Small fabrication shops that weld frames in stainless steel need a welding table with a grid of holes. Stops, squares and clamps plug into the holes, so a set-up can be repeated. The shops already own this tooling, and also extensions that hang on a table's sides. Tables must also join side by side into a larger flat surface.

The work must pick up no iron from the table. Welding current returns through the table. Spatter, grinding dust and anti-spatter fluid are everyday conditions, and floors fall towards drains. One person levels the table with hand tools. It arrives by truck and is placed with a small hoist.

| Need | Target or limit |
|---|---|
| Largest usual frame | 1,000 × 600 mm, clamped on all four sides |
| Floor bay | 1,400 × 900 mm |
| Load, spread over the top | 1,500 kg |
| Side push at the top, table empty | 250 N without sliding or tipping |
| Top flat, empty | within 0.3 mm |
| Sides square to top | within 0.3 mm over their depth |
| Working height | 900 mm, with at least 40 mm of adjustment on a level floor |
| Floor fall | up to 1 in 50, any direction |
| Levelling under load | by one person, at most 200 N of hand force |
| Mass | at most 250 kg |
| Volume | 200 a year |
| Works cost | at most 3,500 euros |

Tooling interface, fixed:

| Feature | Size |
|---|---|
| Holes | 16 mm, +0.2/0 |
| Thickness gripped | 12 mm |
| Top grid | 100 mm pitch, first row 50 mm from each edge |
| Side rows | 50, 100 and 150 mm below the top, 100 mm pitch, middle row offset by 50 mm |
| Free space behind each hole | 30 mm across, 50 mm deep |

## Design

**What the table has to bear**

A stiff table on a poor floor can rest on two diagonal feet until it is levelled. With 1,500 kg of work and about 226 kg of table, one leg then takes 1,726 × 9.81 / 2 ≈ 8.5 kN. I size the legs and their mounts for that. For a levelled table I set the rating at 2,000 kg, or 500 kg a leg, which leaves a third over the brief for setting work down by crane.

**1. A top one row of holes larger than the work**

A 1,000 × 600 frame needs clamps outside all four edges. A 1200 × 800 top puts its outermost holes 50 mm outside the frame, and gives 12 × 8 = 96 holes. The next grid size, 1300 × 900, fills the bay's whole width and adds 0.21 m² of plate, about 20 kg.

**2. Stainless where the work touches, mild steel below**

A mild steel top is cheaper but marks stainless work with iron. The top, walls, ribs and leg mounts are therefore 304, left bare so that a current clamp makes contact on any wall. The legs never touch the work. They are S235 with powder coat, which saves money.

**3. A welded box, not a folded one**

The tooling fixes the skin at 12 mm, so stiffness must come from depth. Side rows down to 150 mm, plus 50 mm below the last, give sides 200 mm deep.

- *Folding* the sides from one plate saves seams. At an inside radius of 1.5 thicknesses, though, the outer edge is rounded to 30 mm, and two joined tables would have a 60 mm wide groove between them. Separate walls keep the edges square.
- *No ribs* is simpler still. But a 776 mm wide top, even held rigidly at the walls, sags 0.0022 × 0.0153 N/mm² × 776⁴ / 3.2×10⁷ N·mm ≈ 0.4 mm under 1,500 kg. That is more than the whole flatness limit.

One long rib and two cross ribs, 150 × 6, divide the top into panels under 400 mm. Each panel, held in the same way, then sags less than 0.02 mm, to which the bending of ribs and walls is added.

**4. Ribs that stay out of the holes' way**

The ribs run midway between the top's rows, so their faces are 47 mm from the hole axes. They do meet the middle row in the walls. There each rib end has a round-ended notch, 44 high and 60 deep. The ribs cross in half-depth slots 6.8 wide, and one flank of each slot locates.

**5. Holes that accept a pin anywhere on the grid**

The holes are reamed to 16.15 H9 within a 0.15 position zone. The smallest hole at its worst place still leaves 16.0 clear. Chamfers of 1.5 at both ends lead in pins from outside and joining bolts from inside, and seat the balls of locking bolts. A 0.5 deep engraved grid midway between the holes helps rough placing.

**6. Seams that survive facing**

Welding 12 mm plate and leaving it would miss 0.3 mm of flatness. I start from 15 mm plate, weld, stress-relieve, then face 3 mm off. The outer bevels are cut 7 mm deep, so 4 mm of weld remains.

**7. Legs that unscrew, on mounts that bear**

Welded-on legs would tie painted steel to a body that has to be passivated, and would make a bulky load for the truck. Each leg is screwed to a corner plate instead.

- The walls have 3 mm rebates. Their shoulders press down on the mount over about 178 mm of each wall: 8,500 / (2 × 178 × 3) ≈ 8 N/mm² on average, before the welds help.
- The leg axis, 94 mm from both sides, lies inside the triangle formed by the ledges. The welds need not hold the mount against tilting.
- If the ledges' far ends carry everything, the section through two screw holes sees 4,250 N × 97 mm / 5,300 mm³ ≈ 78 N/mm², against about 210 for 304.
- The mount is 20 mm plate, milled to 15 at the seat after welding.
- Four M12 screws sit on a 116 circle, at least 44 mm sideways from any top hole, so spatter falling straight down misses their threads.

The leg is an 80 × 80 × 4 tube, stressed to 8,500 / 1,175 mm² ≈ 7 N/mm². Its end plate, taken as a loose ring without the help of its welds, would reach about 210 N/mm² if it were 8 mm thick like the head plate, against a yield of 235. It is therefore 10 mm thick, which gives 210 × (8 / 10)² ≈ 134 N/mm².

**8. Feet for a falling floor**

A fall of 1 in 50 over the 1,183 mm diagonal between legs is 24 mm. Fixed legs on shims would need a different stack for each corner, and the table lifted for every correction. Bought M24 swivel feet give 50 mm of travel, 880 to 930, and tilt 10 degrees. The pitch of 3 mm means a lead angle of 2.5 degrees, so the thread holds itself, and a lock nut takes out its play. A turned boss gives 29.5 mm of thread, still filled at full height.

Nothing stops a foot from being screwed right out, 45 mm above full height, which would drop that corner. Each spindle therefore has a groove, 3 wide and 20 across, turned to just below the thread's root and painted red. At full height all of it shows between the leg and the slackened lock nut, as the sign to stop turning. It is only a sign: a foot can still be turned past it. That hazard stays open until a stop on the spindle's upper end, not yet in the model, meets the boss at full height. Inside the boss the groove leaves 26.5 mm of thread, and its core is stressed to 8,500 / 314 mm² ≈ 27 N/mm².

**Processes for 200 a year**

| Pieces | Process | What it asks of the shape |
|---|---|---|
| Top, walls | laser from 15 mm plate; portal mill after welding | all holes from one set of datums, seams a torch can reach |
| Ribs | laser, brushed | loose slots, corners clipped 12 mm to clear the welds |
| Leg mounts | laser from 20 mm plate; seat milled and tapped in the body | 5 mm of stock against weld pull |
| Head and end plates | laser | weldable steel, flat shapes |
| Leg tubes | sawn | stock section, square ends |
| Bosses | turned, tapped after welding | thread clear of the weld bead |
| Foot spindles | bought; groove turned and painted | free thread above the groove, to hold in a split nut |

No piece needs a die or mould, which would not pay at this volume.

Bought: swivel feet M24 × 125 rated 20 kN, M24 lock nuts, M12 × 25 screws, washers and 308L wire.

**Assembly**

1. Lay the top face down on a flat jig and stand the long rib on it.
2. Drop the cross ribs into the slots and stitch-weld from the middle outward.
3. Set the short and long walls against the rib ends. Weld inside, then fill the outer bevels.
4. Lay the mounts on their ledges and weld both sides in turn.
5. Stress-relieve. Mill and tap the four seats in one plane.
6. Stand the body on the seats. Face five sides, ream the holes and engrave the grid in one clamping. Chamfer the holes' inner ends and passivate.
7. Weld the legs in a jig, tap, rinse and coat them.
8. Screw on legs and feet, turn the table over by hoist, level it and lock the nuts.

**Check against the brief**

| Target | Verdict |
|---|---|
| Frame 1,000 × 600 | met: a row of holes outside every edge |
| Bay | met: 1200 × 800, feet inside the outline |
| 1,500 kg | met by calculation on four levelled feet, at half the leg stresses above; a cross rib, about 75 mm deep at its slot, reaches 6.1 N/mm × (776 mm)² / 8 / 5,600 mm³ ≈ 82 N/mm² against about 210; on two feet the 10 mm end plate reaches about 134 N/mm² against a yield of 235, and that case is still to be tested with a proof load |
| Side push | tipping met: 300 N at 930 mm gives 279 N·m against 678 N·m of restoring moment; sliding to be tested: 250 N needs a friction of about 0.13 on a 1 in 50 floor, which spilt fluid may undercut, so the discs have holes for floor studs |
| Flatness, squareness | 0.2 mm specified for each; to be tested on the first bodies |
| Height | met: 880 to 930, 50 mm of travel |
| Floor fall | met: feet set between 888 and 912 for a 900 mm top |
| Levelling force | about 39 N·m on a foot that carries 8.5 kN, or 130 N on a 300 mm spanner; friction is assumed, so to be tested. Jamming the lock nut to 100 N·m takes a 600 mm spanner, at 167 N |
| Mass | met: 220 kg nominal, about 226 kg from the pieces |
| Truck and hoist | legs come off for the truck; lifting points aren't in the model and must be chosen for the whole mass |
| Tooling holes | met: 16.15 H9, 12 mm plate, specified rows |
| Space behind holes | met: tightest is 16 mm from the axis, beside a mount's 6 mm weld, which must not exceed 7 |
| Joining side by side | side holes face each other and the grid runs on at 100 mm; the step between the tops, set with the feet, is to be tested |
| No iron, current return | met: bare 304 body |
| Spatter, dust, fluid | not shown: the zinc-plated feet must be tried in them, and a stress relief chosen that doesn't sensitise the 304 |
| 200 a year | met: no dies or moulds, only welding jigs |
| 3,500 euros | not costed; mild steel legs, laser-cut plate and bought feet serve it, but plate, welding, machining and feet must be priced before release |

**Trade-offs I accept**

- Facing removes a fifth of the skin's plate. That is the price of a flat top after welding.
- The feet level the table. They must not be used to pull the top flat.

design.py (build123d, millimetres) builds the pieces and their assembly, and ends with product, the parts list, where each made piece names the folder of its shop programs. Its other words: bodies: what moves as one, the first standing still; joins: how the copies of a body hold; joints: a tree, each at 0 in the pose drawn; stops: copies that meet at the end of a range; order: each copy with the way it comes from, and how far; show: about six seconds of the product at work; carries: the load of its use; yearly: how many are made in a year; spec: the ratings, loads, sizes and flows of such a product; tolerances: datums, sizes and fits that matter, by piece.

FILE: design.py
"""Stainless modular welding table, 1200 x 800, system 16."""
from build123d import *


# Body
LENGTH, WIDTH, HEIGHT = 1200, 800, 880
SIDE = 200  # depth of the sides, with the top
PLATE = 12  # top and walls, as faced after welding
RAW_PLATE = 15
BORE, PITCH = 16.15, 100  # weld table system 16 (16 +0.2), in its 100 mm grid
BORE_POSITION = 0.15  # the smallest bore, furthest off its place, still clears a 16 pin on the true grid
FACE_ZONE = 0.2  # flatness of the five faces and the four leg seats, and squareness of the sides to the top
BORE_CHAMFER = 1.5  # at both ends: the inner one leads in a joining bolt and seats a locking bolt's balls
LINE_DEPTH = 0.5  # 90 degree vee of the engraved grid
EDGE_BREAK = 0.5
WALL_H = SIDE - PLATE
INNER_L, INNER_W = LENGTH - 2 * PLATE, WIDTH - 2 * PLATE
RIB_T, RIB_H, RIB_PITCH = 6, 150, 400
SLOT_PLAY = 0.8  # takes the plate's and the laser's tolerance
NOTCH_W, NOTCH_DEPTH = 44, 60  # room for a locking bolt behind a wall bore
SEAM = 4  # depth that the outer welds, laid in 45 degree bevels, keep after facing
FILLET = 6  # leg of the inner welds of walls and mounts
SEAM_CLIP = 12  # corners cut back to clear a fillet weld
LEDGE, LEDGE_R = 3, 6  # rebates inside the walls, in which the leg mounts lie

# Legs
TUBE, TUBE_WALL, TUBE_R, TUBE_L = 80, 4, 8, 610
LEG_INSET = 94  # from the sides to the leg's axis
MOUNT, MOUNT_EDGE = 165, 200  # to the mount's free corner, and along each wall
MOUNT_T, RAW_MOUNT = 15, 20  # at the seat, which is milled after welding, and as cut
MOUNT_RECESS, MOUNT_RIM = 13, 8  # the seat over the walls' lower edge; the land left for the weld
MOUNT_R, MOUNT_TIP_R = 12, 3
HEAD, HEAD_T, CORNER_R = 150, 8, 25
END_T = 10  # bears half the loaded table when it rests on two feet
DRAIN_D = 64  # lets chips, oil and rinse out of the leg
BOLT_HOLE, BOLT_CIRCLE = 14, 116
BOSS_D, BOSS_L, BOSS_PLAY = 38, 30, 0.8
COLLAR_D, COLLAR_T = 44, 4
MOUTH = 0.5  # chamfer at tapped holes

# Bought swivel feet
THREAD_D, THREAD_P = 24, 3  # ISO metric M24
THREAD_L = 125  # still fills the boss 10 above the greatest rated height
THREAD_CHAMFER = 2
MARK_D, MARK_W = 20, 3  # groove turned to just below the thread's root and painted red: the sign to stop turning
STROKE = 50
HEX_AF, HEX_H, HEX_CHAMFER = 30, 10, 1.5
HEX_ROUND = 35  # circle just outside the hexagon's corners
DISC_D, DISC_H, RIM_H = 120, 18, 9
HEX_Z = 21  # underside of the hexagon
BALL_D, BALL_Z, TILT = 22, 13.5, 10  # ball and socket: the disc lies flat on an uneven floor
CONE_BASE_D, CONE_TOP_D, CONE_Z = 75, 40, 10
ANCHOR_D, ANCHOR_CIRCLE = 12, 96

# Standard parts
NUT_AF, NUT_H, NUT_ROUND, NUT_CHAMFER = 36, 21.5, 42, 2.5  # ISO 4032 M24
BOLT_D, BOLT_L, BOLT_AF, BOLT_HEAD_H = 12, 25, 18, 7.5  # ISO 4017 M12
WASHER_BORE, WASHER_D, WASHER_T = 13, 24, 2.5  # ISO 7089 M12

# Places
LEG_X, LEG_Y = LENGTH / 2 - LEG_INSET, WIDTH / 2 - LEG_INSET
MOUNT_CORNER = PLATE - LEDGE - LEG_INSET  # from the leg's axis
SEAT_CORNER = MOUNT_CORNER + MOUNT_RIM
LEDGE_H, LEDGE_L = MOUNT_RECESS + MOUNT_T, MOUNT_EDGE - LEDGE
MOUNT_Z = HEIGHT - SIDE + MOUNT_RECESS
HEAD_Z = MOUNT_Z - HEAD_T
TUBE_Z = HEAD_Z - TUBE_L
END_Z = TUBE_Z - END_T
LEG_Z = END_Z - COLLAR_T
NUT_GAP = LEG_Z - NUT_H - HEX_Z - HEX_H  # between lock nut and hexagon
MARK_Z = LEG_Z + STROKE - HEX_Z  # the groove's upper edge on the spindle, level with the leg's end at full height
CORNERS = [(-LEG_X, -LEG_Y), (LEG_X, -LEG_Y), (LEG_X, LEG_Y), (-LEG_X, LEG_Y)]
UP = (Align.CENTER, Align.CENTER, Align.MIN)
DOWN = (Align.CENTER, Align.CENTER, Align.MAX)
ON_EDGE = (Align.CENTER, Align.MIN, Align.MIN)
BOTH_FACES = (Plane.XY.offset(PLATE), -Plane.XY)


def row(count):
    """Places on the grid, centred on zero."""
    return [(i - (count - 1) / 2) * PITCH for i in range(count)]


def top_bores():
    return [(x, y) for y in row(WIDTH // PITCH) for x in row(LENGTH // PITCH)]


def wall_bores(side):
    """Three rows, half a pitch apart; the middle one is staggered."""
    n = side // PITCH
    return [(x, SIDE / 2 + k * PITCH / 2) for k, count in ((-1, n), (0, n - 1), (1, n)) for x in row(count)]


def grid_lines(side):
    """Lines midway between the bores; the outer two break the top's edges."""
    return row(side // PITCH + 1)


def ledge_places(side):
    """Middles of a wall's two rebates, which leave the corner's fillet its land."""
    return [(i * (side / 2 - PLATE - FILLET - LEDGE_L / 2), 0) for i in (-1, 1)]


def bolt_places():
    """One at each face of the tube, where nothing falls on it through the top's bores."""
    return [(x * BOLT_CIRCLE / 2, y * BOLT_CIRCLE / 2) for x, y in ((0, -1), (1, 0), (0, 1), (-1, 0))]


def make_top_plate():
    with BuildPart() as top:
        Box(LENGTH, WIDTH, PLATE, align=UP)
        chamfer(edges().filter_by(Axis.Z), EDGE_BREAK)
        with Locations(*top_bores()), Locations(*BOTH_FACES):
            CounterSinkHole(BORE / 2, BORE / 2 + BORE_CHAMFER, counter_sink_angle=90)
        for plane, across, along in ((Plane.YZ, WIDTH, LENGTH), (Plane.XZ, LENGTH, WIDTH)):
            with BuildSketch(plane), Locations(*[(u, PLATE) for u in grid_lines(across)]):
                RegularPolygon(LINE_DEPTH, 4)
            extrude(amount=along / 2, both=True, mode=Mode.SUBTRACT)
    return top.part


def wall_slab(length, side, mode):
    """Lies with its outer face up and its lower edge on the x axis; the bevels part it into plate and weld metal."""
    with BuildPart() as bevelled:
        Box(length, WALL_H, PLATE, align=ON_EDGE)
        upper, outer = edges().group_by(Axis.Y)[-1], edges().group_by(Axis.Z)[-1]
        ends = upper.filter_by(Axis.Z) if length == side else outer.filter_by(Axis.Y)
        chamfer([upper.sort_by(Axis.Z)[-1], *ends], SEAM)
    with BuildPart() as slab:
        Box(length, WALL_H, PLATE, align=ON_EDGE)
        lower = edges().group_by(Axis.Y)[0].filter_by(Axis.X)
        ends = edges().group_by(Axis.Z)[-1].filter_by(Axis.Y)
        chamfer(lower + ends if length == side else lower, EDGE_BREAK)
        add(bevelled.part, mode=mode)
    return slab.part


def wall(length, side):
    with BuildPart() as plate:
        add(wall_slab(length, side, Mode.INTERSECT))
        with BuildSketch(), Locations(*ledge_places(side)):
            RectangleRounded(LEDGE_L, 2 * LEDGE_H, LEDGE_R)
        extrude(amount=LEDGE, mode=Mode.SUBTRACT)
        with Locations(*wall_bores(side)), Locations(*BOTH_FACES):
            CounterSinkHole(BORE / 2, BORE / 2 + BORE_CHAMFER, counter_sink_angle=90)
    return plate.part


def make_long_wall():
    return wall(LENGTH, LENGTH)


def make_short_wall():
    return wall(INNER_W, WIDTH)


def make_long_seam():
    return wall_slab(LENGTH, LENGTH, Mode.SUBTRACT)  # weld metal under the top's edge, faced flush


def make_short_seam():
    return wall_slab(INNER_W, WIDTH, Mode.SUBTRACT)  # the same, and down both corners


def rib(length, slots):
    """Hangs from the x axis; the slots are half as deep as the rib, and one flank of each locates."""
    ends = (-length / 2, length / 2)
    with BuildPart() as plate:
        with BuildSketch():
            Rectangle(length, RIB_H, align=(Align.CENTER, Align.MAX))
            chamfer(vertices().group_by(Axis.Y)[-1], SEAM_CLIP)
            with Locations(*[(x, PLATE - SIDE / 2) for x in ends]):
                SlotOverall(2 * NOTCH_DEPTH, NOTCH_W, mode=Mode.SUBTRACT)
            with Locations(*slots), Locations((SLOT_PLAY / 2, 0)):
                Rectangle(RIB_T + SLOT_PLAY, RIB_H + SLOT_PLAY, mode=Mode.SUBTRACT)
        extrude(amount=RIB_T)
    return plate.part


def make_long_rib():
    return rib(INNER_L, [(-RIB_PITCH / 2, -RIB_H), (RIB_PITCH / 2, -RIB_H)])


def make_cross_rib():
    return rib(INNER_W, [(0, 0)])


def make_leg_mount():
    """The origin lies in the seat, on the leg's axis. The long -x and -y edges let it lie steady on the walls' ledges."""
    with BuildPart() as mount:
        with BuildSketch(Plane.XY.offset(MOUNT_T)):
            with Locations((MOUNT_CORNER, MOUNT_CORNER)):
                Polygon((0, 0), (MOUNT_EDGE, 0), (MOUNT, MOUNT), (0, MOUNT_EDGE), align=None)
            diagonal = Axis((0, 0, 0), (1, 1, 0))
            fillet(vertices().sort_by(diagonal)[1:3], MOUNT_TIP_R)
            fillet(vertices().sort_by(diagonal)[-1], MOUNT_R)
            chamfer(vertices().sort_by(diagonal)[0], SEAM_CLIP + 2 * LEDGE)
        extrude(amount=-RAW_MOUNT)
        with BuildSketch(), Locations((SEAT_CORNER, SEAT_CORNER)):
            RectangleRounded(MOUNT_EDGE + CORNER_R, MOUNT_EDGE + CORNER_R, CORNER_R, align=Align.MIN)
        extrude(amount=MOUNT_T - RAW_MOUNT, mode=Mode.SUBTRACT)
        with Locations(-Plane.XY), Locations(*bolt_places()):
            CounterSinkHole(BOLT_D / 2, BOLT_D / 2 + MOUTH, counter_sink_angle=90)
    return mount.part


def make_head_plate():
    with BuildPart() as head:
        with BuildSketch():
            RectangleRounded(HEAD, HEAD, CORNER_R)
        extrude(amount=HEAD_T)
        with Locations(*bolt_places()):
            Hole(BOLT_HOLE / 2)
        Hole(DRAIN_D / 2)
    return head.part


def make_leg_tube():
    inside = TUBE - 2 * TUBE_WALL
    with BuildPart() as tube:
        with BuildSketch():  # EN 10219 square hollow section
            RectangleRounded(TUBE, TUBE, TUBE_R)
            RectangleRounded(inside, inside, TUBE_R - TUBE_WALL, mode=Mode.SUBTRACT)
        extrude(amount=TUBE_L)
    return tube.part


def make_end_plate():
    """The tube stands on it, flush all round."""
    with BuildPart() as end:
        with BuildSketch():
            RectangleRounded(TUBE, TUBE, TUBE_R)
        extrude(amount=END_T)
        Hole(BOSS_D / 2)
    return end.part


def make_threaded_boss():
    """Its collar carries the end plate and seats the lock nut."""
    with BuildPart() as boss:
        Cylinder(COLLAR_D / 2, COLLAR_T, align=UP)
        Cylinder((BOSS_D - BOSS_PLAY) / 2, BOSS_L, align=UP)
        chamfer(edges().sort_by(Axis.Z)[-1], EDGE_BREAK)
        with Locations(-Plane.XY):
            CounterSinkHole(THREAD_D / 2, THREAD_D / 2 + MOUTH, counter_sink_angle=90)
    return boss.part


def make_foot_spindle():
    """The origin lies in the hexagon's underside; the ball under it carries the load."""
    with BuildPart() as spindle:
        Cylinder(HEX_ROUND / 2, HEX_H, align=UP)
        chamfer(edges().filter_by(GeomType.CIRCLE), HEX_CHAMFER)
        with BuildSketch():
            RegularPolygon(HEX_AF / 2, 6, major_radius=False)  # for a 30 mm spanner, ISO 272
        extrude(amount=HEX_H, mode=Mode.INTERSECT)
        Cylinder(THREAD_D / 2, HEX_H + THREAD_L, align=UP)
        chamfer(edges().sort_by(Axis.Z)[-1], THREAD_CHAMFER)
        with Locations((0, 0, BALL_Z - HEX_Z)):
            Sphere(BALL_D / 2)
        with BuildSketch(Plane.XY.offset(MARK_Z)):
            Circle(THREAD_D)
            Circle(MARK_D / 2, mode=Mode.SUBTRACT)
        extrude(amount=-MARK_W, mode=Mode.SUBTRACT)
    return spindle.part


def make_foot_disc():
    with BuildPart() as disc:
        with BuildSketch(Plane.XZ):
            Polygon((0, 0), (DISC_D / 2, 0), (DISC_D / 2, RIM_H), (CONE_BASE_D / 2, CONE_Z),
                    (CONE_TOP_D / 2, DISC_H), (0, DISC_H), align=None)
            chamfer(vertices().group_by(Axis.X)[-1], EDGE_BREAK)
            with Locations((0, BALL_Z)):
                Circle(BALL_D / 2, mode=Mode.SUBTRACT)  # the socket's retaining ring is left out
        revolve(axis=Axis.Z)
        with PolarLocations(ANCHOR_CIRCLE / 2, 2, start_angle=90):
            Hole(ANCHOR_D / 2)  # for M10 floor studs, which keep the table from sliding
    return disc.part


def make_lock_nut():
    with BuildPart() as nut:
        Cylinder(NUT_ROUND / 2, NUT_H, align=UP)
        chamfer(edges().filter_by(GeomType.CIRCLE), NUT_CHAMFER)
        with BuildSketch():
            RegularPolygon(NUT_AF / 2, 6, major_radius=False)
        extrude(amount=NUT_H, mode=Mode.INTERSECT)
        Hole(THREAD_D / 2)
    return nut.part


def make_leg_bolt():
    with BuildPart() as bolt:
        with BuildSketch():
            RegularPolygon(BOLT_AF / 2, 6, major_radius=False)
        extrude(amount=BOLT_HEAD_H)
        Cylinder(BOLT_D / 2, BOLT_L, align=DOWN)
    return bolt.part


def make_leg_washer():
    with BuildPart() as ring:
        Cylinder(WASHER_D / 2, WASHER_T, align=UP)
        Hole(WASHER_BORE / 2)
    return ring.part


if __name__ == "__main__":
    long_wall, short_wall, cross_rib, mount = make_long_wall(), make_short_wall(), make_cross_rib(), make_leg_mount()
    long_seam, short_seam = make_long_seam(), make_short_seam()
    long_sides = [Location((0, i * INNER_W / 2, HEIGHT - SIDE), (90, 90 + i * 90, 0)) for i in (-1, 1)]
    short_sides = [Location((i * INNER_L / 2, 0, HEIGHT - SIDE), (90, i * 90, 0)) for i in (-1, 1)]

    def at_legs(piece, z, turn=0):
        return [Location((x, y, z), (0, 0, turn)) * piece for x, y in CORNERS]

    def at_bolts(piece, z):
        return [Location((x + u, y + v, z), (180, 0, 0)) * piece for x, y in CORNERS for u, v in bolt_places()]

    assembly = Compound(children=[
        Location((0, 0, HEIGHT - PLATE)) * make_top_plate(),  # Top plate-1
        *[place * long_wall for place in long_sides],  # Long wall
        *[place * short_wall for place in short_sides],  # Short wall
        *[place * long_seam for place in long_sides],  # Long seam
        *[place * short_seam for place in short_sides],  # Short seam
        Location((0, RIB_T / 2, HEIGHT - PLATE), (90, 0, 0)) * make_long_rib(),  # Long rib-1
        Location((-(RIB_PITCH + RIB_T) / 2, 0, HEIGHT - PLATE), (90, 90, 0)) * cross_rib,  # Cross rib-1
        Location(((RIB_PITCH - RIB_T) / 2, 0, HEIGHT - PLATE), (90, 90, 0)) * cross_rib,  # Cross rib-2
        *[Location((x, y, MOUNT_Z), (0, 0, 90 * i)) * mount for i, (x, y) in enumerate(CORNERS)],  # Leg mount
        *at_legs(make_head_plate(), HEAD_Z),  # Head plate
        *at_legs(make_leg_tube(), TUBE_Z),  # Leg tube
        *at_legs(make_end_plate(), END_Z),  # End plate
        *at_legs(make_threaded_boss(), LEG_Z),  # Threaded boss
        *at_bolts(make_leg_washer(), HEAD_Z),  # Leg washer
        *at_bolts(make_leg_bolt(), HEAD_Z - WASHER_T),  # Leg bolt
        *at_legs(make_lock_nut(), LEG_Z - NUT_H, 30),  # Lock nut
        *at_legs(make_foot_spindle(), HEX_Z, 30),  # Foot spindle
        *at_legs(make_foot_disc(), 0),  # Foot disc
    ])

STAINLESS = {"material": "stainless steel 304", "finish": "stainless steel"}
BLUE_STEEL = {"material": "mild steel S235", "finish": "#005f80 paint"}  # powder coat
FILLER = {"bought": "welding wire ER308L, as deposited", "material": "stainless steel 304L", "finish": "stainless steel"}
FOOT = {"bought": f"swivel levelling foot {DISC_D}, M{THREAD_D} x {THREAD_L}, {TILT} degrees, 20 kN",
        "material": "mild steel S235", "finish": "zinc steel"}
RATED_N = 2000 * 9.81
TURN = 360 / THREAD_P  # degrees for a millimetre of height
FULL = STROKE * TURN
BACKED_OFF = NUT_GAP * TURN  # a lock nut run down to the hexagon
SLACKEN = 360  # degrees that free a lock nut
LEGS = (1, 2, 3, 4)
LEG_WALLS = {1: (1, 1), 2: (1, 2), 3: (2, 2), 4: (2, 1)}  # the long and the short wall at each leg
ABOVE, BELOW = [0, 0, 1], [0, 0, -1]


def put(copies, side, travel):
    return {"put": copies, "from": side, "travel": travel}


def corner_welds(n):
    long, short = f"Long wall-{LEG_WALLS[n][0]}", f"Short wall-{LEG_WALLS[n][1]}"
    return [(long, short), (f"Leg mount-{n}", long), (f"Leg mount-{n}", short), (f"Head plate-{n}", f"Leg tube-{n}"),
            (f"End plate-{n}", f"Leg tube-{n}"), (f"Threaded boss-{n}", f"End plate-{n}")]


def foot_joints(n):
    """Each foot is set by itself: slacken the nut, turn the spindle in its disc, jam the nut against the leg."""
    way = -1 if n == 1 else 1
    x, y = CORNERS[n - 1]

    def between(*bodies):
        on, moves = bodies[::way]
        return {"on": on, "moves": moves, "axis": [0, 0, -way]}

    return [
        {"name": f"swivel {n}", "type": "ball", **between(f"spindle {n}", f"disc {n}"), "at": [x, y, BALL_Z],
         "range": {"tilt": [-TILT, TILT], "lean": [-TILT, TILT],
                   "turn": [-FULL, BACKED_OFF]}},  # it turns without end
        {"name": f"level {n}", "type": "screw", **between("table", f"spindle {n}"), "at": [x, y, LEG_Z],
         "pitch": THREAD_P, "range": [-BACKED_OFF, FULL],  # no stop at full height, only the groove's sign
         "after": {f"lock {n}": BACKED_OFF}, "holds_by": [f"Lock nut-{n}", f"Threaded boss-{n}"]},
        {"name": f"lock {n}", "type": "screw", "on": f"spindle {n}", "moves": f"nut {n}", "at": [x, y, LEG_Z],
         "axis": BELOW, "pitch": THREAD_P, "range": [-FULL, BACKED_OFF],
         "after": {f"level {n}": FULL}}]  # it locks at any height, and has its whole travel at the greatest


def leg_steps(n):
    four = range(4 * n - 3, 4 * n + 1)
    return [
        {"group": f"leg end {n}", "steps": [{"put": [f"End plate-{n}"]}, put([f"Threaded boss-{n}"], BELOW, 40)]},
        {"group": f"leg {n}", "steps": [
            {"put": [f"Leg tube-{n}"]}, put([f"Head plate-{n}"], ABOVE, 30), put([f"@leg end {n}"], BELOW, 50)]},
        {"group": f"foot {n}", "steps": [
            {"put": [f"Foot spindle-{n}", f"Foot disc-{n}"]}, put([f"Lock nut-{n}"], ABOVE, THREAD_L)]},
        put([f"@leg {n}"], BELOW, 50),
        put([f"Leg washer-{k}" for k in four], BELOW, 30),
        put([f"Leg bolt-{k}" for k in four], BELOW, 50),
        put([f"@foot {n}"], BELOW, THREAD_L)]


def feet(**values):
    return {f"{joint} {n}" + (".turn" if joint == "swivel" else ""): value
            for joint, value in values.items() for n in LEGS}


def clamping_face(bores, datums, **form):
    """The welded body's five faces and all their bores are cut in one clamping and measured as one, from the
    top plate's datums: the top, a long side and an end."""
    face = [PITCH / 4, PITCH / 4, PLATE]
    return {"general": "ISO 2768-mK", "datums": [face, *datums],
            "features": [{"at": face, "place": FACE_ZONE / 2, "flatness": FACE_ZONE, **form},
                         *[{"at": [x, y, PLATE / 2], "size": "H9", "position": BORE_POSITION} for x, y in bores]]}


# Body: TIG with 308L. Walls: unbroken fillets inside, filled bevels outside, the two joined across the corners' lower
# ends. Mounts: fillets above and below, in turn. Ribs: 4 mm stitches.
# Legs: MAG in a jig that holds both plates square; 4 mm fillets, and a butt weld round the end plate, dressed smooth.
# Only the weld metal in the bevels is drawn, as the long and short seams
WELDS = [("Top plate-1", "Long rib-1"),
         *[("Top plate-1", f"{piece}-{k}") for piece in ("Cross rib", "Short wall", "Long wall") for k in (1, 2)],
         *[("Long rib-1", f"{piece}-{k}") for piece in ("Cross rib", "Short wall") for k in (1, 2)],
         *[(f"{piece}-{j}", f"Long wall-{k}") for piece in ("Cross rib", "Short seam") for j in (1, 2) for k in (1, 2)],
         *[(f"{side} seam-{k}", other) for side in ("Long", "Short") for k in (1, 2)
           for other in ("Top plate-1", f"{side} wall-{k}")],
         *[pair for n in LEGS for pair in corner_welds(n)]]

product = {
    "name": "Stainless modular welding table",
    "yearly": 200,
    "pieces": {
        "Top plate": {"folder": "top_plate", **STAINLESS},
        "Long wall": {"folder": "long_wall", **STAINLESS},
        "Short wall": {"folder": "short_wall", **STAINLESS},
        "Long rib": {"folder": "long_rib", **STAINLESS},
        "Cross rib": {"folder": "cross_rib", **STAINLESS},
        "Leg mount": {"folder": "leg_mount", **STAINLESS},
        "Head plate": {"folder": "head_plate", **BLUE_STEEL},
        "Leg tube": {"folder": "leg_tube", **BLUE_STEEL},
        "End plate": {"folder": "end_plate", **BLUE_STEEL},
        "Threaded boss": {"folder": "threaded_boss", **BLUE_STEEL, "threads": [
            {"male": False, "d": THREAD_D, "pitch": THREAD_P, "from": [0, 0, 0], "to": [0, 0, BOSS_L]}]},
        "Long seam": {**FILLER, "grams": 77},
        "Short seam": {**FILLER, "grams": 72},
        "Foot spindle": {**FOOT, "grams": 542, "threads": [
            {"male": True, "d": THREAD_D, "pitch": THREAD_P, "from": [0, 0, HEX_H], "to": [0, 0, HEX_H + THREAD_L]}]},
        "Foot disc": {**FOOT, "grams": 975},
        "Lock nut": {"bought": f"ISO4032 M{THREAD_D}"},
        "Leg bolt": {"bought": f"ISO4017 M{BOLT_D}x{BOLT_L}", "finish": "zinc steel"},
        "Leg washer": {"bought": f"ISO7089 M{BOLT_D}"},
    },
    "bodies": {
        **{f"disc {n}": [f"Foot disc-{n}"] for n in LEGS},
        **{f"spindle {n}": [f"Foot spindle-{n}"] for n in LEGS},
        **{f"nut {n}": [f"Lock nut-{n}"] for n in LEGS},
        "table": sorted({copy for pair in WELDS for copy in pair})
        + [f"{piece}-{k + 1}" for piece in ("Leg washer", "Leg bolt") for k in range(4 * len(LEGS))],
    },
    "joins": [[a, b, "weld"] for a, b in WELDS],
    "joints": [joint for n in LEGS for joint in foot_joints(n)],
    "stops": [{"joint": f"{joint} {n}", "at": at, "between": [f"Lock nut-{n}", f"{piece}-{n}"]} for n in LEGS
              for joint, at, piece in (("lock", -FULL, "Threaded boss"), ("lock", BACKED_OFF, "Foot spindle"),
                                       ("level", -BACKED_OFF, "Threaded boss"))],
    "order": [  # built upside down and turned over last; threaded pieces are screwed along their way
        {"put": ["Top plate-1"]},
        put(["Long rib-1"], BELOW, SIDE),
        put(["Cross rib-1", "Cross rib-2"], BELOW, SIDE),
        put(["Short wall-1"], [-1, 0, 0], 50),
        put(["Short wall-2"], [1, 0, 0], 50),
        put(["Long wall-1"], [0, -1, 0], 50),
        put(["Long wall-2"], [0, 1, 0], 50),
        put(["Short seam-1"], [-1, 0, 0], 50),  # the bevels are welded full
        put(["Short seam-2"], [1, 0, 0], 50),
        put(["Long seam-1"], [0, -1, 0], 50),
        put(["Long seam-2"], [0, 1, 0], 50),
        put([f"Leg mount-{n}" for n in LEGS], BELOW, 50),  # the body is then relieved, machined and passivated
        *[step for n in LEGS for step in leg_steps(n)],
    ],
    "show": [
        {"move": feet(lock=SLACKEN), "seconds": 0.5},
        {"move": feet(level=FULL, swivel=-FULL), "seconds": 2},
        {"move": feet(lock=-FULL), "seconds": 1.2},
        {"move": feet(lock=SLACKEN), "seconds": 0.8},
        {"move": feet(level=0, swivel=0), "seconds": 1.5},
        {"move": feet(lock=0), "seconds": 0.5},
    ],
    "carries": [{"on": ["Top plate-1"], "newtons": RATED_N}],
    "tolerances": {
        "Top plate": clamping_face(top_bores(), [[0, -WIDTH / 2, PLATE / 2], [-LENGTH / 2, 0, PLATE / 2]]),
        **{name: clamping_face(wall_bores(side), [[0, WALL_H, PLATE / 2], [-length / 2, SIDE / 2, PLATE / 2]],
                               perpendicularity=FACE_ZONE)
           for name, length, side in (("Long wall", LENGTH, LENGTH), ("Short wall", INNER_W, WIDTH))},
        "Leg mount": {"general": "ISO 2768-mK", "datums": [[0, 0, 0]],  # the four seats are milled in one plane
                      "features": [{"at": [0, 0, 0], "place": FACE_ZONE / 2}]}},
    "spec": {
        "size": [LENGTH, WIDTH, HEIGHT],
        "grams": 220000,
        "mates": [[copy, "weld table 16"] for copy in
                  ("Top plate-1", "Long wall-1", "Long wall-2", "Short wall-1", "Short wall-2")],
        "loads": [{"on": "Top plate-1", "newtons": RATED_N, "way": BELOW},
                  {"on": "Long wall-1", "newtons": 300, "way": [0, 1, 0]}],
    },
}
